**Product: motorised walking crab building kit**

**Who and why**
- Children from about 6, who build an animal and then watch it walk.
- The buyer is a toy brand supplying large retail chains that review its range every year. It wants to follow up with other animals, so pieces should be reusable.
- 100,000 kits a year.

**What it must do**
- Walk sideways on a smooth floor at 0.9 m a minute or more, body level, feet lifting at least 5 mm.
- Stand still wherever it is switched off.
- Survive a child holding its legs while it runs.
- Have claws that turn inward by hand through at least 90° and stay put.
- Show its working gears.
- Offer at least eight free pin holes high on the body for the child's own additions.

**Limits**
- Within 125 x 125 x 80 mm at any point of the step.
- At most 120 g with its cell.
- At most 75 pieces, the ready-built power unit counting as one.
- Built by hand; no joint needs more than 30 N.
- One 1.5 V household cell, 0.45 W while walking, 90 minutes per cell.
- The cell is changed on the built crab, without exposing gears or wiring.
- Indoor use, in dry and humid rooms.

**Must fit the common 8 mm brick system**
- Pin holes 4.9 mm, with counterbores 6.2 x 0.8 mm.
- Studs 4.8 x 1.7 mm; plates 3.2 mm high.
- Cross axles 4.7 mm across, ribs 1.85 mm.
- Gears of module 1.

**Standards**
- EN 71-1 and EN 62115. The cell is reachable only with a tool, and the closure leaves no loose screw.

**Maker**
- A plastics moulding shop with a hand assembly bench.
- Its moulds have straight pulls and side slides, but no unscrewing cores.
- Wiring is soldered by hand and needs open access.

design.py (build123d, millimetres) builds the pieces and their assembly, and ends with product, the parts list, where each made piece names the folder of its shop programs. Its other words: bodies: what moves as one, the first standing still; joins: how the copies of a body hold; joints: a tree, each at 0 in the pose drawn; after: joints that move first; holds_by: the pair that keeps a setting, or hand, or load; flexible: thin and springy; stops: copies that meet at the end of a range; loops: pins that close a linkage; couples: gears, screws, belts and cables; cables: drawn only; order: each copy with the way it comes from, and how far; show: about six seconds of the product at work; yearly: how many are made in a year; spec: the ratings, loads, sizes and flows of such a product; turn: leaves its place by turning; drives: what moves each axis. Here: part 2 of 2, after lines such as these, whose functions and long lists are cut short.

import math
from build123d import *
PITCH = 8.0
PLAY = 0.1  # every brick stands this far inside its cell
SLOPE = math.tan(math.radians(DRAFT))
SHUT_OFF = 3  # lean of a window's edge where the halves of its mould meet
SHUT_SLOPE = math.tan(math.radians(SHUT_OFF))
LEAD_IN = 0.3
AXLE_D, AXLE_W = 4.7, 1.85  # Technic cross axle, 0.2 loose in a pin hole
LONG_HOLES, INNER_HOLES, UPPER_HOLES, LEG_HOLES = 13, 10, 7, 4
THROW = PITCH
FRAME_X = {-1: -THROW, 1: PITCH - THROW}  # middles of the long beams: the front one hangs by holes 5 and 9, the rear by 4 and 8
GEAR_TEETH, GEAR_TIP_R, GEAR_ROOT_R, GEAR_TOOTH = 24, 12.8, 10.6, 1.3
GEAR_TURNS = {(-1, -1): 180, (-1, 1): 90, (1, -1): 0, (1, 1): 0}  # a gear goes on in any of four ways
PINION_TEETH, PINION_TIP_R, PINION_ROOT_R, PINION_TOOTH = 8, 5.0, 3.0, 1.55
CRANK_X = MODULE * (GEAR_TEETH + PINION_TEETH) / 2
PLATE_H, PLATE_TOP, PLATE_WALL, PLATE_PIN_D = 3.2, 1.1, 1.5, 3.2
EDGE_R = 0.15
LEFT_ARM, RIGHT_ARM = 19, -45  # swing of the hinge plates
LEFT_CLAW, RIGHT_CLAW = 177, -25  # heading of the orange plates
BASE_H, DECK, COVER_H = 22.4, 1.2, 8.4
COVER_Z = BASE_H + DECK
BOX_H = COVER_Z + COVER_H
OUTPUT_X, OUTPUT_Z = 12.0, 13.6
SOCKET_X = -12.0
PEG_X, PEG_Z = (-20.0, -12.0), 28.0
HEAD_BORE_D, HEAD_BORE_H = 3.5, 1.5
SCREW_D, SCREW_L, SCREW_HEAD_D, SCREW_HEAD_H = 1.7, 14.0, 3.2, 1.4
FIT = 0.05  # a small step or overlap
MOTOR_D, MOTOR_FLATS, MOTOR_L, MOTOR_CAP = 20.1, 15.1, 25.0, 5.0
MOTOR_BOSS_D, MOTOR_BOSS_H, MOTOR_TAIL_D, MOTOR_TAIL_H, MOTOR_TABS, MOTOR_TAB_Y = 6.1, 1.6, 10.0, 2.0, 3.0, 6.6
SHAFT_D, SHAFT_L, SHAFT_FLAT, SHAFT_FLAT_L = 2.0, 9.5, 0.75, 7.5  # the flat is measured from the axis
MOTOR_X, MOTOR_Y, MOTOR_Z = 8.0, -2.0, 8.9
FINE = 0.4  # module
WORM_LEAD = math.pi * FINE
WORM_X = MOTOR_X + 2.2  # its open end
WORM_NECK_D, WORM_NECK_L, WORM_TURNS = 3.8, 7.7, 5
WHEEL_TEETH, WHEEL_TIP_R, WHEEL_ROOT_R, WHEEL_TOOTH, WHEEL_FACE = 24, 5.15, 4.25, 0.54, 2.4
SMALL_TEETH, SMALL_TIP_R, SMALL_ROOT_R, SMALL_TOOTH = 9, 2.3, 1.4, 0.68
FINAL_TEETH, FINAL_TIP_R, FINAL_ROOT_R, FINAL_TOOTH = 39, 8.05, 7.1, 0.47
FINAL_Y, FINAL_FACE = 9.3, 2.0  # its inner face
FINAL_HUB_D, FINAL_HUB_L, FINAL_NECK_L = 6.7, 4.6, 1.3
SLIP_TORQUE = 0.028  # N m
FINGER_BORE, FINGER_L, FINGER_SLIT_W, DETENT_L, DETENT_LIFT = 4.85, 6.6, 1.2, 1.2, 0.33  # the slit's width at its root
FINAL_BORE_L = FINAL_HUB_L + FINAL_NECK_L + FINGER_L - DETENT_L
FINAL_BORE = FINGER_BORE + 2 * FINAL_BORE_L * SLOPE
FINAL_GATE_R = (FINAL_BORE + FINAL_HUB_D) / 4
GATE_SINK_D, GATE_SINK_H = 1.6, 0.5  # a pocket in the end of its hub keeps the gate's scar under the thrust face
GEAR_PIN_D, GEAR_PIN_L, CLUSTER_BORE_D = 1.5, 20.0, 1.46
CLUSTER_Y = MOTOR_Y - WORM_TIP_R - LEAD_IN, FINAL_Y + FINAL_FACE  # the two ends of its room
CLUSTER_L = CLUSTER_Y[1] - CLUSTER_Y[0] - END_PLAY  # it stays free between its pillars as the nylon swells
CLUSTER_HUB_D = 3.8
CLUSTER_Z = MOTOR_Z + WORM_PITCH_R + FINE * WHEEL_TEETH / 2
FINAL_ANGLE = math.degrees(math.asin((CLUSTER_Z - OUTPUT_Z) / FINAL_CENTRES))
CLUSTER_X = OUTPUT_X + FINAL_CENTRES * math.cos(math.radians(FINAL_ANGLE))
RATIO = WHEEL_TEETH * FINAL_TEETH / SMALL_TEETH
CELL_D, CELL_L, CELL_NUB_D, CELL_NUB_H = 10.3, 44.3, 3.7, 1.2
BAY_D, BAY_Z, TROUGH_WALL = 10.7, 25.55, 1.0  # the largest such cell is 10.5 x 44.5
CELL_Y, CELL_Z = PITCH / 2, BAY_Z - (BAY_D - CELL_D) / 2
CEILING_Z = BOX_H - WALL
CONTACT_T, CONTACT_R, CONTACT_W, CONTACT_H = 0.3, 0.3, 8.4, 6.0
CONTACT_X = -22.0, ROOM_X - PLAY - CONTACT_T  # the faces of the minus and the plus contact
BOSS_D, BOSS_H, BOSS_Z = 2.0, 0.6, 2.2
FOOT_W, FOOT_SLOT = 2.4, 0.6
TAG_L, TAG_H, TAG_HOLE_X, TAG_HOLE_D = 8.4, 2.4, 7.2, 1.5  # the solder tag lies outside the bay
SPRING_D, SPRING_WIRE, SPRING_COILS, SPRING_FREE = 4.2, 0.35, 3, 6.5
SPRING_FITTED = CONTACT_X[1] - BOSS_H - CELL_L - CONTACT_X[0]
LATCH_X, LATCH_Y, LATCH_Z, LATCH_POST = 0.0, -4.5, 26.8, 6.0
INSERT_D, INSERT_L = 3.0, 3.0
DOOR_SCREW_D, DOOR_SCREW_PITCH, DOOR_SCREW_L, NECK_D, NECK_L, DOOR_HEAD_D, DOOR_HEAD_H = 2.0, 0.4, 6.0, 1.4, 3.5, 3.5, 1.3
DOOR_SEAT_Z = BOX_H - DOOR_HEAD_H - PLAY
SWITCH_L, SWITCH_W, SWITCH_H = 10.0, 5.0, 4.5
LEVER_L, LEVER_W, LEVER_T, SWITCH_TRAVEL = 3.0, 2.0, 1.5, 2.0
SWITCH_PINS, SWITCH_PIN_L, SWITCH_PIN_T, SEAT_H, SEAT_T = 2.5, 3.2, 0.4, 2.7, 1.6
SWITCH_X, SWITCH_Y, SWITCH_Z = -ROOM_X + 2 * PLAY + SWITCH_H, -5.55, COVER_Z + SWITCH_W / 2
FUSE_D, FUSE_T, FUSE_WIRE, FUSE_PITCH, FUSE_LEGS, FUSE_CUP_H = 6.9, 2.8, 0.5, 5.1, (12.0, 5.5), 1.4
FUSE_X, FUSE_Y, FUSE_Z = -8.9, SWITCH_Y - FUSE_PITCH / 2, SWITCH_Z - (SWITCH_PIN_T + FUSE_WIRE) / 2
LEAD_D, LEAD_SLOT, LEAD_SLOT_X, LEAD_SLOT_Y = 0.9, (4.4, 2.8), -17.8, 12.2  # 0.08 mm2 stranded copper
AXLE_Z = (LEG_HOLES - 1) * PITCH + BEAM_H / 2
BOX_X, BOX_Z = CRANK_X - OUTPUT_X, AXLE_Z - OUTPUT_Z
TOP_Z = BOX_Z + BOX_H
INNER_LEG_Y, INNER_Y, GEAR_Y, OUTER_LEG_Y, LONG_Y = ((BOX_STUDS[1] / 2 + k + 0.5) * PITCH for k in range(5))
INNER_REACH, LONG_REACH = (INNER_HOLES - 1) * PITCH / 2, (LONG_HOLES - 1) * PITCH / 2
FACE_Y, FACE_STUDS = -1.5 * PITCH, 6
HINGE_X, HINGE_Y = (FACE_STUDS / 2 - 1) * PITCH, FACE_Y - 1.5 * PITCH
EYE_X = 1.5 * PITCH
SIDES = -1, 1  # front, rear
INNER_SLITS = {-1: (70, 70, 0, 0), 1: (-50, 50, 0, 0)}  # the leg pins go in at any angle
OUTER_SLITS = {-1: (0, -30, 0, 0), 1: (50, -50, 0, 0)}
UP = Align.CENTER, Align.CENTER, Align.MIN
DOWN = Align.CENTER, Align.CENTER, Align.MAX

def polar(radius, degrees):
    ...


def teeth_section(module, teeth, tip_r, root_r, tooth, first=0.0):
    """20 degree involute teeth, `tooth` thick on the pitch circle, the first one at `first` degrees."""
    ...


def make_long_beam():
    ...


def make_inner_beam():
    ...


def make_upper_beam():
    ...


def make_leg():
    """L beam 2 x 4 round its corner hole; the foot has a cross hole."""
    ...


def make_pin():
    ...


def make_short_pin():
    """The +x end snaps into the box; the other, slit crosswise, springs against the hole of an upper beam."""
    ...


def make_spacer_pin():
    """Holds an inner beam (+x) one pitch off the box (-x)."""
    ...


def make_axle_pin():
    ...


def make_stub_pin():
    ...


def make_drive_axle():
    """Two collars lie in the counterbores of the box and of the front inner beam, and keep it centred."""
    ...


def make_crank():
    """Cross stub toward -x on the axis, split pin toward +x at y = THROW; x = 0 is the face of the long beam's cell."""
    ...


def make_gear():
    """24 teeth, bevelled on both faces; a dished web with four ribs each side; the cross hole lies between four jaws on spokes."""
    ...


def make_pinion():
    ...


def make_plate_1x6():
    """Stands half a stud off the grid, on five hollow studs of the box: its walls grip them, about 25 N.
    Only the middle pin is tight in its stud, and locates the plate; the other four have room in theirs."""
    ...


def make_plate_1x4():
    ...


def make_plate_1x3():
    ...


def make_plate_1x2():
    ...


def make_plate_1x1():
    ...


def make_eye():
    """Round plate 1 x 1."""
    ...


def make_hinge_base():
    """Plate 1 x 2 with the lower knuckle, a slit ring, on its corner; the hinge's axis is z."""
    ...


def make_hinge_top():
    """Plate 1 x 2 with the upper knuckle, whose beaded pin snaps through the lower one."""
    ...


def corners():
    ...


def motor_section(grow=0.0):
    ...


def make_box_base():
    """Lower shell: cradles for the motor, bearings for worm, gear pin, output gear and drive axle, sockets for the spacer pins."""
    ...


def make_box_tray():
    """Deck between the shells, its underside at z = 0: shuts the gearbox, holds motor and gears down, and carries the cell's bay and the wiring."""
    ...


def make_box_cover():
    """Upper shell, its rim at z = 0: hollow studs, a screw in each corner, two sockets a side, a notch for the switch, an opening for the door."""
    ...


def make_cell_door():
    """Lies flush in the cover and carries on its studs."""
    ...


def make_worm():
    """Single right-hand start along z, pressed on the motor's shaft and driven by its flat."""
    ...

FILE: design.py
def make_cluster_gear():
    """Pinion at z = 0, worm wheel and a thrust hub above it."""
    wheel_z = CLUSTER_Y[1] - MOTOR_Y - WHEEL_FACE / 2
    small_face = FINAL_FACE + LEAD_IN
    with BuildPart() as cluster:
        extrude(teeth_section(FINE, SMALL_TEETH, SMALL_TIP_R, SMALL_ROOT_R, SMALL_TOOTH), small_face)
        with Locations((0, 0, small_face)):
            Cone(SMALL_TIP_R + FIT, SMALL_TIP_R + 3 * FIT, wheel_z - small_face, align=UP)
        extrude(Plane.XY.offset(wheel_z) * teeth_section(FINE, WHEEL_TEETH, WHEEL_TIP_R, WHEEL_ROOT_R, WHEEL_TOOTH, WHEEL_FIRST), WHEEL_FACE)
        with Locations((0, 0, CLUSTER_L)):
            Cylinder(CLUSTER_HUB_D / 2, CLUSTER_L - wheel_z, align=DOWN)
            CounterSinkHole(CLUSTER_BORE_D / 2, CLUSTER_BORE_D / 2 + EDGE_R, CLUSTER_L, 90)
    return cluster.part


def finger_slits():
    """The room of the slits between the output gear's fingers; they widen toward the tips."""
    tip_w = FINGER_SLIT_W + 2 * FINGER_L * SHUT_SLOPE
    with BuildPart() as slits:
        for turn in (0, 90):
            with BuildSketch(Plane.XY.offset(-FINAL_NECK_L - FINGER_L)):
                Rectangle(PITCH, tip_w, rotation=turn)
            extrude(amount=FINGER_L, taper=SHUT_OFF)
    return slits.part


def make_output_gear():
    """Runs on its hub in the box, and drives the axle by the four fingers of its slip clutch."""
    tips, detent_r = -FINAL_NECK_L - FINGER_L, AXLE_D / 2 - DETENT_LIFT
    with BuildPart() as gear:
        extrude(teeth_section(FINE, FINAL_TEETH, FINAL_TIP_R, FINAL_ROOT_R, FINAL_TOOTH, 180 / FINAL_TEETH - FINAL_ANGLE), FINAL_FACE)
        with Locations((0, 0, tips)):
            Cone(FINAL_HUB_D / 2 - FINGER_L * SLOPE, FINAL_HUB_D / 2, FINGER_L, align=UP)
        with Locations((0, 0, FINAL_HUB_L)):
            Cylinder(FINAL_HUB_D / 2, FINAL_HUB_L + FINAL_NECK_L, align=DOWN)
            Cone(FINGER_BORE / 2, FINAL_BORE / 2, FINAL_BORE_L, align=DOWN, mode=Mode.SUBTRACT)
        with Locations((*polar(FINAL_GATE_R, 45), FINAL_HUB_L)):
            Cylinder(GATE_SINK_D / 2, GATE_SINK_H, align=DOWN, mode=Mode.SUBTRACT)
        with BuildSketch(Plane.XY.offset(tips)):
            Circle(detent_r)
            Rectangle(PITCH, AXLE_W + PLAY)
            Rectangle(AXLE_W + PLAY, PITCH)
            Circle(FINGER_BORE / 2, mode=Mode.INTERSECT)
        extrude(amount=DETENT_L, mode=Mode.SUBTRACT)
        with Locations((0, 0, tips)):  # lead-in: an axle at any angle lifts the fingers, and they drop in as it turns
            Cone(FINGER_BORE / 2 + EDGE_R, detent_r - FIT, DETENT_L * 2 / 3, align=UP, mode=Mode.SUBTRACT)
        add(finger_slits(), mode=Mode.SUBTRACT)
    return gear.part


def contact_outline():
    """Corners of the contact's blank; its shoulders stand on y = 0."""
    return [(-FOOT_W / 2, -DECK), (FOOT_W / 2, -DECK), (FOOT_W / 2, 0), (TAG_L, 0), (TAG_L, TAG_H), (CONTACT_W / 2, TAG_H),
            (CONTACT_W / 2, CONTACT_H), (-CONTACT_W / 2, CONTACT_H), (-CONTACT_W / 2, 0), (-FOOT_W / 2, 0)]


def make_contact():
    """Cell contact with a foot, a solder tag and an embossed boss, which meets the cell's pip or centres the spring.."""
    with BuildPart() as contact:
        with BuildSketch() as flat:
            Polygon(*contact_outline(), align=None)
            fillet(flat.vertices(), CONTACT_R)
            with Locations((TAG_HOLE_X, TAG_H / 2)):
                Circle(TAG_HOLE_D / 2, mode=Mode.SUBTRACT)
        extrude(amount=CONTACT_T)
        for z, mode in ((CONTACT_T, Mode.ADD), (0, Mode.SUBTRACT)):
            with Locations((0, BOSS_Z, z)):
                Cone(BOSS_D / 2 + BOSS_H, BOSS_D / 2, BOSS_H, align=UP, mode=mode)
    return contact.part


def make_cell_spring():
    with BuildPart() as spring:
        with BuildSketch():
            Circle(SPRING_D / 2)
            Circle(SPRING_D / 2 - SPRING_WIRE, mode=Mode.SUBTRACT)
        extrude(amount=SPRING_FITTED)
    return spring.part


# ---------------------------------------------------------------- bought parts
def make_motor():
    with BuildPart() as can:
        extrude(motor_section(), MOTOR_CAP - MOTOR_L)
        fillet(can.edges().group_by(Axis.Z)[-1], 0.9)
        Cylinder(MOTOR_BOSS_D / 2, MOTOR_BOSS_H, align=UP)
        Cylinder(SHAFT_D / 2 + 0.02, 2 * MOTOR_BOSS_H + 2, mode=Mode.SUBTRACT)
        with Locations((0, MOTOR_FLATS / 3, -MOTOR_L / 2)), GridLocations(MOTOR_D - 2, 0, 2, 1):
            Box(2, 1.5, 5, mode=Mode.SUBTRACT)  # lances that keep the magnets
    return can.part


def make_motor_cap():
    with BuildPart() as cap:
        extrude(Plane.XY.offset(MOTOR_CAP - MOTOR_L) * motor_section(-0.5), -MOTOR_CAP)
        with Locations((0, 0, -MOTOR_L)):
            Cylinder(MOTOR_TAIL_D / 2, MOTOR_TAIL_H, align=DOWN)
            with GridLocations(2 * MOTOR_TAB_Y, 0, 2, 1):
                Box(0.4, 2, MOTOR_TABS, align=DOWN)
    return cap.part


def make_motor_shaft():
    with BuildPart() as shaft:
        with Locations((0, 0, SHAFT_L)):
            Cylinder(SHAFT_D / 2, SHAFT_L + MOTOR_BOSS_H + 0.9, align=DOWN)
        chamfer(shaft.edges().group_by(Axis.Z)[-1], 0.2)
        with Locations((0, SHAFT_FLAT + SHAFT_D / 2, SHAFT_L)):
            Box(SHAFT_D, SHAFT_D, SHAFT_FLAT_L, align=DOWN, mode=Mode.SUBTRACT)
    return shaft.part


def make_switch():
    with BuildPart() as switch:
        Box(SWITCH_L, SWITCH_W, SWITCH_H, align=UP)
        with Locations((0, 0, SWITCH_H)):
            Box(LEVER_W + SWITCH_TRAVEL, LEVER_T + 0.2, 1, align=DOWN, mode=Mode.SUBTRACT)
        with GridLocations(SWITCH_PINS, 0, 3, 1):
            Box(0.6, SWITCH_PIN_T, SWITCH_PIN_L, align=DOWN)
    return switch.part


def make_switch_lever():
    with BuildPart() as lever:
        with Locations((-SWITCH_TRAVEL / 2, 0, SWITCH_H + LEVER_L)):
            Box(LEVER_W, LEVER_T, LEVER_L + 0.95, align=DOWN)
    return lever.part


def make_fuse():
    """Radial PTC disc; its long leg is soldered to the switch, the short one takes a lead."""
    with BuildPart() as fuse:
        Cylinder(FUSE_D / 2, FUSE_T)
        fillet(fuse.edges().filter_by(GeomType.CIRCLE), 0.6)
        for side, length in zip((1, -1), FUSE_LEGS):
            with Locations(Plane.YZ.offset(-length)), Locations((side * FUSE_PITCH / 2, 0)):
                Cylinder(FUSE_WIRE / 2, length, align=UP)
    return fuse.part


def make_cell():
    with BuildPart() as cell:
        Cylinder(CELL_D / 2, CELL_L - CELL_NUB_H, align=UP)
        fillet(cell.edges().filter_by(GeomType.CIRCLE), 0.4)
        Cylinder(CELL_NUB_D / 2, CELL_L, align=UP)
    return cell.part


def make_gear_pin():
    with BuildPart() as pin:
        Cylinder(GEAR_PIN_D / 2, GEAR_PIN_L, align=UP)
        chamfer(pin.edges().filter_by(GeomType.CIRCLE), 0.15)
    return pin.part


def make_screw():
    with BuildPart() as screw:
        Cylinder(SCREW_HEAD_D / 2, SCREW_HEAD_H, align=UP)
        fillet(screw.edges().group_by(Axis.Z)[-1], 0.6)
        with Locations((0, 0, SCREW_HEAD_H)):
            for turn in (0, 90):
                Box(1.8, 0.45, 0.8, rotation=(0, 0, turn), align=DOWN, mode=Mode.SUBTRACT)
        Cylinder(SCREW_D / 2, SCREW_L - SCREW_HEAD_H, align=DOWN)
        with Locations((0, 0, -SCREW_L)):
            Cone(0.15, SCREW_D / 2, SCREW_HEAD_H, align=UP)
    return screw.part


def make_door_screw():
    """Captive screw: its neck turns in the web of the door."""
    with BuildPart() as screw:
        Cylinder(DOOR_HEAD_D / 2, DOOR_HEAD_H, align=UP)
        fillet(screw.edges().group_by(Axis.Z)[-1], 0.6)
        with Locations((0, 0, DOOR_HEAD_H)):
            for turn in (0, 90):
                Box(2.0, 0.5, 0.8, rotation=(0, 0, turn), align=DOWN, mode=Mode.SUBTRACT)
        Cylinder(NECK_D / 2, NECK_L, align=DOWN)
        with Locations((0, 0, -NECK_L)):
            Cylinder(DOOR_SCREW_D / 2, DOOR_SCREW_L - NECK_L, align=DOWN)
        chamfer(screw.edges().group_by(Axis.Z)[0], 0.25)
    return screw.part


def make_insert():
    with BuildPart() as insert:
        Cylinder(INSERT_D / 2, INSERT_L, align=DOWN)
        Cylinder(DOOR_SCREW_D / 2, INSERT_L, align=DOWN, mode=Mode.SUBTRACT)
    return insert.part


# ---------------------------------------------------------------- placing
CLUSTER_TURN = 180 + FINAL_ANGLE  # a tooth of its pinion points at the output gear
WHEEL_FIRST = (-90 - CLUSTER_TURN) % (360 / WHEEL_TEETH)  # and a tooth of its wheel at the worm
WORM_TURN = 90 - 360 * (CLUSTER_X - WORM_X - WORM_NECK_L) / WORM_LEAD


def upright(x, y, z, turn=0.0):
    """For a piece whose z lies across the crab; turn is anticlockwise as seen from the front."""
    return Pos(x, y, z) * Rot(90, 0, 0) * Rot(0, 0, turn)


def across(x, y, z, way, turn=0.0):
    """For a pin whose +x points along way * y; its y lies along +x before it is turned."""
    return upright(x, y, z, turn) * Location(Plane((0, 0, 0), x_dir=(0, 0, -way), z_dir=(0, -way, 0)))


def in_box(x, y, z):
    return BOX_X + x, y, BOX_Z + z


def level(count):
    return TOP_Z + count * PLATE_H


def leg_places(middle, reach, y):
    """Left and right leg of a beam, their short arms toward its middle."""
    return [upright(middle - reach, y, AXLE_Z), upright(middle + reach, y, AXLE_Z) * Rot(0, 180, 0)]


def leg_pin_places(middle, reach, y, turns):
    spots = -reach, PITCH - reach, reach - PITCH, reach
    return [across(middle + x, y, AXLE_Z, 1, turn) for x, turn in zip(spots, turns)]


if __name__ == "__main__":
    along_x = Location(Plane.YZ)
    left_hinge, right_hinge = Pos(BOX_X - HINGE_X, HINGE_Y, level(1)), Pos(BOX_X + HINGE_X, HINGE_Y, level(1))
    left_wrist = left_hinge * Rot(0, 0, LEFT_ARM) * Pos(-PITCH / 2, -1.5 * PITCH)
    right_wrist = right_hinge * Rot(0, 0, RIGHT_ARM) * Pos(PITCH / 2, -1.5 * PITCH)
    long_beam, inner_beam, upper_beam, leg = make_long_beam(), make_inner_beam(), make_upper_beam(), make_leg()
    pin, short_pin, spacer_pin, idler_pin, stub_pin = make_pin(), make_short_pin(), make_spacer_pin(), make_axle_pin(), make_stub_pin()
    gear, pinion, crank, contact, screw = make_gear(), make_pinion(), make_crank(), make_contact(), make_screw()
    hinge_base, hinge_top, socket, eye, claw, jaw = make_hinge_base(), make_hinge_top(), make_plate_1x1(), make_eye(), make_plate_1x3(), make_plate_1x2()
    motor_place = Pos(in_box(MOTOR_X, MOTOR_Y, MOTOR_Z)) * along_x
    switch_place = Location(Plane(in_box(SWITCH_X, SWITCH_Y, SWITCH_Z), x_dir=(0, -1, 0), z_dir=(-1, 0, 0)))
    assembly = Compound(children=[
        Pos(in_box(0, 0, 0)) * make_box_base(),  # Box base-1
        Pos(in_box(0, 0, BASE_H)) * make_box_tray(),  # Box tray-1
        Pos(in_box(0, 0, COVER_Z)) * make_box_cover(),  # Box cover-1
        *[Pos(in_box(x, y, BOX_H - HEAD_BORE_H)) * screw for x, y in corners()],  # Screw
        Pos(in_box(0, 0, CEILING_Z)) * make_cell_door(),  # Cell door-1
        Pos(in_box(LATCH_X, LATCH_Y, DOOR_SEAT_Z)) * make_door_screw(),  # Door screw-1
        Pos(in_box(LATCH_X, LATCH_Y, LATCH_Z)) * make_insert(),  # Insert-1
        motor_place * make_motor(),  # Motor-1
        motor_place * make_motor_cap(),  # Motor cap-1
        motor_place * Rot(0, 0, WORM_TURN) * make_motor_shaft(),  # Motor shaft-1
        Pos(in_box(WORM_X, MOTOR_Y, MOTOR_Z)) * along_x * Rot(0, 0, WORM_TURN) * make_worm(),  # Worm-1
        upright(*in_box(CLUSTER_X, CLUSTER_Y[1], CLUSTER_Z), CLUSTER_TURN) * make_cluster_gear(),  # Cluster gear-1
        upright(*in_box(CLUSTER_X, (sum(CLUSTER_Y) + GEAR_PIN_L) / 2, CLUSTER_Z)) * make_gear_pin(),  # Gear pin-1
        upright(*in_box(OUTPUT_X, FINAL_Y, OUTPUT_Z)) * Rot(180, 0, 0) * make_output_gear(),  # Output gear-1
        switch_place * make_switch(),  # Switch-1
        switch_place * make_switch_lever(),  # Switch lever-1
        Pos(in_box(FUSE_X, FUSE_Y, FUSE_Z)) * make_fuse(),  # Fuse-1
        Pos(in_box(CONTACT_X[1] + CONTACT_T, CELL_Y, COVER_Z)) * Rot(0, 0, 180) * along_x * contact,  # Contact-1
        Pos(in_box(CONTACT_X[0] - CONTACT_T, CELL_Y, COVER_Z)) * along_x * contact,  # Contact-2
        Pos(in_box(CONTACT_X[0], CELL_Y, COVER_Z + BOSS_Z)) * along_x * make_cell_spring(),  # Cell spring-1
        Pos(in_box(CONTACT_X[0] + SPRING_FITTED, CELL_Y, CELL_Z)) * along_x * make_cell(),  # Cell-1
        across(CRANK_X, 0, AXLE_Z, 1) * make_drive_axle(),  # Drive axle-1
        *[across(BOX_X + SOCKET_X, s * INNER_LEG_Y, AXLE_Z, s) * spacer_pin for s in SIDES],  # Spacer pin
        *[upright(BOX_X, s * INNER_Y, AXLE_Z) * inner_beam for s in SIDES],  # Inner beam
        *[upright(FRAME_X[s], s * LONG_Y, AXLE_Z) * long_beam for s in SIDES],  # Long beam
        *[place * leg for s in SIDES for place in leg_places(BOX_X, INNER_REACH, s * INNER_LEG_Y)],  # Leg
        *[place * leg for s in SIDES for place in leg_places(FRAME_X[s], LONG_REACH, s * OUTER_LEG_Y)],  # Leg
        *[place * pin for s in SIDES for place in leg_pin_places(BOX_X, INNER_REACH, s * (INNER_Y - PITCH / 2), INNER_SLITS[s])],  # Pin
        *[place * pin for s in SIDES for place in leg_pin_places(FRAME_X[s], LONG_REACH, s * (LONG_Y - PITCH / 2), OUTER_SLITS[s])],  # Pin
        *[across(-CRANK_X, s * (GEAR_Y - PITCH / 2), AXLE_Z, -s) * stub_pin for s in SIDES],  # Stub pin
        *[across(0, s * (GEAR_Y - PITCH / 2), AXLE_Z, -s, 180 / PINION_TEETH) * idler_pin for s in SIDES],  # Axle pin
        *[upright(0, s * GEAR_Y, AXLE_Z, 180 / PINION_TEETH) * pinion for s in SIDES],  # Pinion
        *[upright(i * CRANK_X, s * GEAR_Y, AXLE_Z, GEAR_TURNS[s, i]) * gear for s in SIDES for i in SIDES],  # Gear
        *[across(i * CRANK_X, s * (LONG_Y - PITCH / 2), AXLE_Z, s, 180) * crank for s in SIDES for i in SIDES],  # Crank
        *[across(*in_box(x, s * (INNER_LEG_Y - PITCH / 2), PEG_Z), -s, 45) * short_pin for s in SIDES for x in PEG_X],  # Short pin
        *[upright(*in_box(PEG_X[0] + (UPPER_HOLES - 1) * PITCH / 2, s * INNER_LEG_Y, PEG_Z)) * upper_beam for s in SIDES],  # Upper beam
        Pos(BOX_X, FACE_Y, level(0)) * make_plate_1x6(),  # Chin plate-1
        Pos(BOX_X, FACE_Y, level(1)) * make_plate_1x4(),  # Brow plate-1
        *[Pos(BOX_X + i * EYE_X, FACE_Y, level(2)) * socket for i in SIDES],  # Eye plate
        *[Pos(BOX_X + i * EYE_X, FACE_Y, level(3)) * eye for i in SIDES],  # Eye
        left_hinge * Rot(0, 0, 90) * hinge_base,  # Hinge base-1
        left_hinge * Rot(0, 0, 90 + LEFT_ARM) * hinge_top,  # Hinge top-1
        right_hinge * Rot(0, 0, RIGHT_ARM - 90) * hinge_base,  # Hinge base-2
        right_hinge * Rot(0, 0, -90) * hinge_top,  # Hinge top-2
        *[wrist * Pos(0, -PITCH / 2, -PLATE_H) * Rot(0, 0, 90) * jaw for wrist in (left_wrist, right_wrist)],  # Lower claw
        left_wrist * Rot(0, 0, LEFT_CLAW - LEFT_ARM) * Pos(PITCH, 0, PLATE_H) * claw,  # Upper claw-1
        right_wrist * Rot(0, 0, RIGHT_CLAW - RIGHT_ARM) * Pos(PITCH, 0, PLATE_H) * claw,  # Upper claw-2
    ])


# ---------------------------------------------------------------- product
def made(folder, material, finish):
    return {"folder": folder, "material": material, "finish": finish}


def copies(name, *numbers):
    return [f"{name}-{n}" for n in numbers]


YELLOW, ORANGE, WHITE, GREY, BLACK = "#fbd71c plastic", "#f7821e plastic", "#f5f3ec plastic", "#a3a19c plastic", "black plastic"
RED = "#b3241c plastic"
ACETAL = "acetal (POM)"
MOTOR = "FA-130 toy motor with nylon end cap and a flat on its shaft, 1.5 V 8500 rpm, 0.5 A"
SWITCH = "slide switch SPDT 2 A 30 V, 10 x 5, 2 mm travel, lever 3"
ACROSS, ABOVE = [0, 1, 0], [0, 0, 1]
CLAW_SWING = 110  # inward from straight, until the lower claw meets the chin; the other claw is swung out first
SIDE_NAMES = ("front", -1), ("rear", 1)
FRAME_BEAMS = *copies("Inner beam", 1, 2), *copies("Long beam", 1, 2)
MOTOR_RPM, MOTOR_TORQUE, EFFICIENCY = 8500, 0.0005, 0.35  # without load; N m at 1.5 V; worm and spur stage together
TAG_Z, TAB_X, DECK_LEAD_Z = COVER_Z + TAG_H / 2, MOTOR_X - MOTOR_L - MOTOR_TABS + 0.5, COVER_Z + LEAD_D / 2 + PLAY


def hinge(name, on, moves, at, axis=ACROSS):
    return {"name": name, "type": "hinge", "on": on, "moves": moves, "at": list(at), "axis": axis}


def lead(finish, *points):
    """A lead inside the box through points (x, y, z, and its heading there)."""
    return {"d": LEAD_D, "finish": finish, "through": [["body", list(in_box(*p[:3])), list(p[3:])] for p in points]}


def put(names, way, travel):
    return {"put": names, "from": list(way), "travel": travel}


def frame_steps(k, inward):
    """A beam gets its four pins, then its two legs."""
    return [{"put": [FRAME_BEAMS[k]]}, put(copies("Pin", *range(4 * k + 1, 4 * k + 5)), inward, 10), put(copies("Leg", 2 * k + 1, 2 * k + 2), inward, 10)]

def side_steps(n, s):
    """One side, from the box outward."""
    outward, inward = (0, s, 0), (0, -s, 0)
    return [
        put([f"Spacer pin-{n}", *copies("Short pin", 2 * n - 1, 2 * n)], outward, 6),
        put([f"Upper beam-{n}"], outward, 6),
        {"group": f"inner frame {n}", "steps": frame_steps(n - 1, inward)},
        put([f"@inner frame {n}"], outward, 22),
        put([f"Stub pin-{n}", f"Axle pin-{n}"], outward, 10),
        put([f"Pinion-{n}"], outward, 10),
        put(copies("Gear", 2 * n - 1, 2 * n), outward, 10),
        put(copies("Crank", 2 * n - 1, 2 * n), outward, 6),  # up to their shoulders, all pointing left
        {"group": f"outer frame {n}", "steps": frame_steps(n + 1, inward)},
        put([f"@outer frame {n}"], outward, 18),
    ]


def arm_steps(n, wrist):
    steps = [{"put": [f"Hinge base-{n}"]}, put([f"Hinge top-{n}"], ABOVE, 5), put([f"Lower claw-{n}"], (0, 0, -1), 5), put([f"Upper claw-{n}"], ABOVE, 5)]
    return [{"group": f"arm {n}", "steps": steps}, put([f"@arm {n}"], ABOVE, 8)]


product = {
    "name": "Robotic crab, motorised building kit",
    "yearly": 100000,
    "pieces": {
        "Box base": made("box_base", "PC", "clear"),
        "Box tray": made("box_tray", "PC", "clear"),
        "Box cover": made("box_cover", "PC", "clear"),
        "Screw": {"bought": "TAPPING 1.7x14"},
        "Cell door": made("cell_door", "PC", "clear"),
        "Door screw": {"bought": "captive pan head screw M2 x 6, necked to 1.4, cross recess", "material": "steel", "finish": "nickel", "grams": 0.2,
                       "threads": [{"male": True, "d": DOOR_SCREW_D, "pitch": DOOR_SCREW_PITCH, "from": [0, 0, -NECK_L], "to": [0, 0, -DOOR_SCREW_L]}]},
        "Insert": {"bought": "INSERT M2x3"},
        "Motor": {"bought": MOTOR, "material": "steel", "finish": "#625e55 paint", "grams": 15.1},
        "Motor cap": {"bought": MOTOR, "material": "PA6", "finish": "#c4c4c2 plastic", "grams": 1.5},
        "Motor shaft": {"bought": MOTOR, "material": "steel", "finish": "steel", "grams": 0.27},
        "Worm": made("worm", ACETAL, WHITE),  # the gears in the box run in silicone grease, which PC bears
        "Cluster gear": made("cluster_gear", "PA6", WHITE),
        "Gear pin": {"bought": "ISO2338 1.5x20"},
        "Output gear": made("output_gear", ACETAL, WHITE),
        "Switch": {"bought": SWITCH, "material": "zinc steel", "finish": "zinc steel", "grams": 0.5},
        "Switch lever": {"bought": SWITCH, "material": "pom", "finish": BLACK, "grams": 0.02},
        "Fuse": {"bought": "resettable PTC fuse, radial, 6 V, holds 0.5 A, trips at 1 A", "finish": "#d9b44a paint", "grams": 0.2},
        "Contact": made("contact", "brass C260", "nickel"),
        "Cell spring": made("cell_spring", "spring steel", "nickel"),
        "Cell": {"bought": "CELL AAA", "finish": "#d8d8d6 paint", "grams": 11.5},
        "Drive axle": made("drive_axle", ACETAL, GREY),
        "Spacer pin": made("spacer_pin", ACETAL, GREY),
        "Inner beam": made("inner_beam", "ABS", YELLOW),
        "Long beam": made("long_beam", "ABS", YELLOW),
        "Upper beam": made("upper_beam", "ABS", YELLOW),
        "Leg": made("leg", "ABS", ORANGE),
        "Pin": made("pin", ACETAL, WHITE),
        "Short pin": {**made("short_pin", ACETAL, WHITE), "flexible": True},
        "Stub pin": made("stub_pin", ACETAL, BLACK),
        "Axle pin": made("axle_pin", ACETAL, BLACK),
        "Pinion": made("pinion", "PA6", BLACK),
        "Gear": made("gear", ACETAL, GREY),
        "Crank": made("crank", ACETAL, YELLOW),
        "Chin plate": made("plate_1x6", "ABS", WHITE),
        "Brow plate": made("plate_1x4", "ABS", WHITE),
        "Eye plate": made("plate_1x1", "ABS", WHITE),
        "Eye": made("eye", "ABS", BLACK),
        "Hinge base": made("hinge_base", "ABS", WHITE),
        "Hinge top": made("hinge_top", "ABS", WHITE),
        "Lower claw": made("plate_1x2", "ABS", YELLOW),
        "Upper claw": made("plate_1x3", "ABS", ORANGE),
    },
    "bodies": {
        "body": ["Box base-1"],
        "drive shaft": ["Drive axle-1", "Output gear-1", *copies("Gear", 2, 4), *copies("Crank", 2, 4)],
        "front idler": ["Axle pin-1", "Pinion-1"],
        "rear idler": ["Axle pin-2", "Pinion-2"],
        "front crank": ["Stub pin-1", "Gear-1", "Crank-1"],
        "rear crank": ["Stub pin-2", "Gear-3", "Crank-3"],
        "front legs": ["Long beam-1", *copies("Leg", 5, 6), *copies("Pin", 9, 10, 11, 12)],
        "rear legs": ["Long beam-2", *copies("Leg", 7, 8), *copies("Pin", 13, 14, 15, 16)],
        "cluster": ["Cluster gear-1", "Gear pin-1"],
        "rotor": ["Motor shaft-1", "Worm-1"],
        "lever": ["Switch lever-1"],
        "left claw": ["Hinge top-1", "Lower claw-1", "Upper claw-1"],
        "right claw": ["Hinge base-2", "Lower claw-2", "Upper claw-2"],
    },
    "joins": [
        ["Worm-1", "Motor shaft-1", "press"],
        ["Gear pin-1", "Cluster gear-1", "press"],
        ["Insert-1", "Box tray-1", "press"],
        ["Cell spring-1", "Contact-2", "solder"],
        ["Fuse-1", "Switch-1", "solder"],
        *[["Drive axle-1", gear, "press"] for gear in ("Gear-2", "Gear-4")],
        *[[f"Crank-{n}", f"Gear-{n}", "press"] for n in (1, 2, 3, 4)],
        *[[f"Stub pin-{n}", f"Gear-{2 * n - 1}", "press"] for n in (1, 2)],
        *[[f"Axle pin-{n}", f"Pinion-{n}", "press"] for n in (1, 2)],
        # These ten snaps hold along the pin only: they are the hinges of claws, gears and cranks
        *[[f"Hinge top-{n}", f"Hinge base-{n}", "snap"] for n in (1, 2)],
        *[[f"{pivot} pin-{n}", f"Inner beam-{n}", "snap"] for pivot in ("Stub", "Axle") for n in (1, 2)],
        *[[f"Crank-{k + 1}", f"Long beam-{k // 2 + 1}", "snap"] for k in range(4)],
        *[[f"Spacer pin-{n}", other, "snap"] for n in (1, 2) for other in ("Box base-1", f"Inner beam-{n}")],
        *[[f"Pin-{k + 1}", f"Leg-{k // 2 + 1}", "snap"] for k in range(16)],
        *[[f"Pin-{k + 1}", FRAME_BEAMS[k // 4], "snap"] for k in range(16)],
        *[[f"Short pin-{k + 1}", "Box cover-1", "snap"] for k in range(4)],
        *[[f"Short pin-{k + 1}", f"Upper beam-{k // 2 + 1}", "clamp"] for k in range(4)],
        ["Chin plate-1", "Box cover-1", "press"],
        *[[above, "Chin plate-1", "press"] for above in ("Brow plate-1", "Hinge base-1", "Hinge top-2")],
        *[[f"Eye plate-{n}", other, "press"] for n in (1, 2) for other in ("Brow plate-1", f"Eye-{n}")],
        *[[f"{half} claw-{n}", wrist, "press"] for half in ("Lower", "Upper") for n, wrist in ((1, "Hinge top-1"), (2, "Hinge base-2"))],
    ],
    "joints": [
        hinge("walk", "body", "drive shaft", (CRANK_X, 0, AXLE_Z)),
        hinge("cluster", "body", "cluster", in_box(CLUSTER_X, 0, CLUSTER_Z)),
        hinge("motor", "body", "rotor", in_box(MOTOR_X, MOTOR_Y, MOTOR_Z), [1, 0, 0]),
        *[hinge(f"{side} idler", "body", f"{side} idler", (0, s * INNER_Y, AXLE_Z)) for side, s in SIDE_NAMES],
        *[hinge(f"{side} crank", "body", f"{side} crank", (-CRANK_X, s * INNER_Y, AXLE_Z)) for side, s in SIDE_NAMES],
        *[hinge(f"{side} legs", "drive shaft", f"{side} legs", (CRANK_X - THROW, s * LONG_Y, AXLE_Z)) for side, s in SIDE_NAMES],
        {"name": "switch", "type": "slide", "on": "body", "moves": "lever", "at": in_box(SWITCH_X - SWITCH_H, SWITCH_Y, SWITCH_Z), "axis": [0, -1, 0], "range": [0, SWITCH_TRAVEL]},
        {**hinge("left claw", "body", "left claw", (BOX_X - HINGE_X, HINGE_Y, level(1.5)), [0, 0, 1]), "range": [-LEFT_ARM, CLAW_SWING - LEFT_ARM],
         "after": {"right claw": -RIGHT_ARM}, "holds_by": ["Hinge top-1", "Hinge base-1"]},
        {**hinge("right claw", "body", "right claw", (BOX_X + HINGE_X, HINGE_Y, level(1.5)), [0, 0, 1]), "range": [-CLAW_SWING - RIGHT_ARM, -RIGHT_ARM],
         "after": {"left claw": -LEFT_ARM}, "holds_by": ["Hinge top-2", "Hinge base-2"]},
    ],
    "stops": [
        {"joint": "left claw", "at": -LEFT_ARM, "between": ["Hinge top-1", "Hinge base-1"]},
        {"joint": "right claw", "at": -RIGHT_ARM, "between": ["Hinge base-2", "Hinge top-2"]},
    ],
    "loops": [{"between": [f"{side} legs", f"{side} crank"], "at": [-CRANK_X - THROW, s * LONG_Y, AXLE_Z], "axis": ACROSS} for side, s in SIDE_NAMES],
    "couples": [
        {"follows": "cluster", "drive": "walk", "ratio": -FINAL_TEETH / SMALL_TEETH, "between": ["Cluster gear-1", "Output gear-1"]},
        {"follows": "motor", "drive": "cluster", "ratio": WHEEL_TEETH, "between": ["Worm-1", "Cluster gear-1"]},
        *[{"follows": f"{side} idler", "drive": "walk", "ratio": -GEAR_TEETH / PINION_TEETH, "between": [f"Pinion-{n}", f"Gear-{2 * n}"]} for n, side in ((1, "front"), (2, "rear"))],
        *[{"follows": f"{side} crank", "drive": f"{side} idler", "ratio": -PINION_TEETH / GEAR_TEETH, "between": [f"Gear-{2 * n - 1}", f"Pinion-{n}"]} for n, side in ((1, "front"), (2, "rear"))],
    ],
    "drives": [{"joint": "walk", "by": ["Motor-1", "Motor shaft-1"], "rated": MOTOR_TORQUE * RATIO * EFFICIENCY, "peak": SLIP_TORQUE, "speed": 6 * MOTOR_RPM / RATIO, "brake": False}],
    # Supply: one alkaline AAA cell, 1.5 V; 0.3 A walking, at 68 turns of the cranks and 1.1 m a minute, for about two hours.
    # With the 0.5 ohm of cell, fuse and spring the motor starts with 1.25 A, and would stall at 50 mN m (38 on a cell at 1.2 V).
    # Held legs slip the clutch first, in peaks of 0.8 A; the fuse clears a short or a jam inside the gearbox.
    # The motor is the only load; no driver, brake or sensor.
    # Plus contact - red lead - fuse - switch's middle pin; its front pin - red lead - motor's front tag; rear tag - black lead - spring contact.
    # No lead passes the gears: the long one lies on the deck, between the bay and the tray's lip.
    "cables": [
        lead(RED, (CONTACT_X[1], CELL_Y - TAG_HOLE_X, TAG_Z, -1, -0.3, -0.1), (22.4, -7.2, DECK_LEAD_Z, -0.4, -1, 0), (17, -11.2, DECK_LEAD_Z, -1, 0, 0),
             (1, -11.2, DECK_LEAD_Z, -1, 0, 0), (FUSE_X, -10.4, 28.2, -1, 0, 0), (FUSE_X - FUSE_LEGS[1], FUSE_Y - FUSE_PITCH / 2, FUSE_Z + FUSE_WIRE, -0.6, 0, -1)),
        lead(RED, (SWITCH_X + SWITCH_PIN_L, SWITCH_Y - SWITCH_PINS, SWITCH_Z, 0.2, -1, 0), (LEAD_SLOT_X, -LEAD_SLOT_Y, BASE_H, 0, -0.2, -1), (-18.2, -13.2, 14, 0, 0, -1),
             (TAB_X, MOTOR_Y - MOTOR_TAB_Y, MOTOR_Z, -0.2, 1, 0)),
        lead(BLACK, (CONTACT_X[0], CELL_Y + TAG_HOLE_X, TAG_Z, 1, 0.1, 0), (LEAD_SLOT_X, LEAD_SLOT_Y, BASE_H - 1, 0.1, 0, -1), (-18.6, 10.5, 13, -0.1, -0.5, -1),
             (TAB_X, MOTOR_Y + MOTOR_TAB_Y, MOTOR_Z, 0, -1, -0.2)),
    ],
    "order": [
        {"put": ["Box base-1"]},
        # The motor comes with its two leads on; they stand up through the tray's slots as that is put on
        {"group": "motor", "steps": [{"put": ["Motor-1", "Motor cap-1", "Motor shaft-1"]}, put(["Worm-1"], (1, 0, 0), 10)]},
        put(["@motor"], ABOVE, 26),
        {"group": "gears", "steps": [{"put": ["Cluster gear-1"]}, put(["Gear pin-1"], ACROSS, 22), put(["Output gear-1"], (-1, 0, 0), 6)]},
        put(["@gears"], ABOVE, 18),
        {"group": "tray", "steps": [
            {"put": ["Box tray-1"]},
            put(["Insert-1"], ABOVE, 8),
            put(["Contact-1"], ABOVE, 12),
            {"group": "minus", "steps": [{"put": ["Contact-2"]}, put(["Cell spring-1"], (1, 0, 0), 5)]},
            put(["@minus"], ABOVE, 12),
            put(["Fuse-1"], ABOVE, 8),
            put(["Switch-1", "Switch lever-1"], ABOVE, 8)]},
        put(["@tray"], ABOVE, 12),
        # Every lead is now soldered from above, on the open deck. The cover is screwed down once, and stays on
        put(["Box cover-1"], ABOVE, 10),
        put(copies("Screw", 1, 2, 3, 4), ABOVE, 16),
        put(["Cell-1"], ABOVE, 14),
        # The door is hooked in at the rear and swung down; it opens with the face and the legs on
        {"put": ["Cell door-1"], "turn": {"at": in_box(0, CELL_Y + BAY_D / 2 - PLAY, BOX_H), "axis": [-1, 0, 0], "angle": 35}, "from": [0, -1, 1], "travel": 12},
        put(["Door screw-1"], ABOVE, 8),  # it is screwed through the door's web once, and then stays in it
        put(["Drive axle-1"], (0, -1, 0), 55),
        *side_steps(1, -1),
        *side_steps(2, 1),
        put(["Chin plate-1"], ABOVE, 6),
        put(["Brow plate-1"], ABOVE, 6),
        put(copies("Eye plate", 1, 2), ABOVE, 6),
        put(copies("Eye", 1, 2), ABOVE, 6),
        *arm_steps(1, "Hinge top-1"),
        *arm_steps(2, "Hinge base-2"),
    ],
    "show": [{"move": {"switch": SWITCH_TRAVEL}, "seconds": 0.5}, {"move": {"walk": 1800}, "seconds": 4.4, "steady": True},
             {"move": {"switch": 0}, "seconds": 0.4}, {"move": {"left claw": -LEFT_ARM, "right claw": -RIGHT_ARM}, "seconds": 0.8}],
    "spec": {"grams": 100, "volts": 1.5, "watts": 0.45},  # the mass is an estimate, with the cell
}
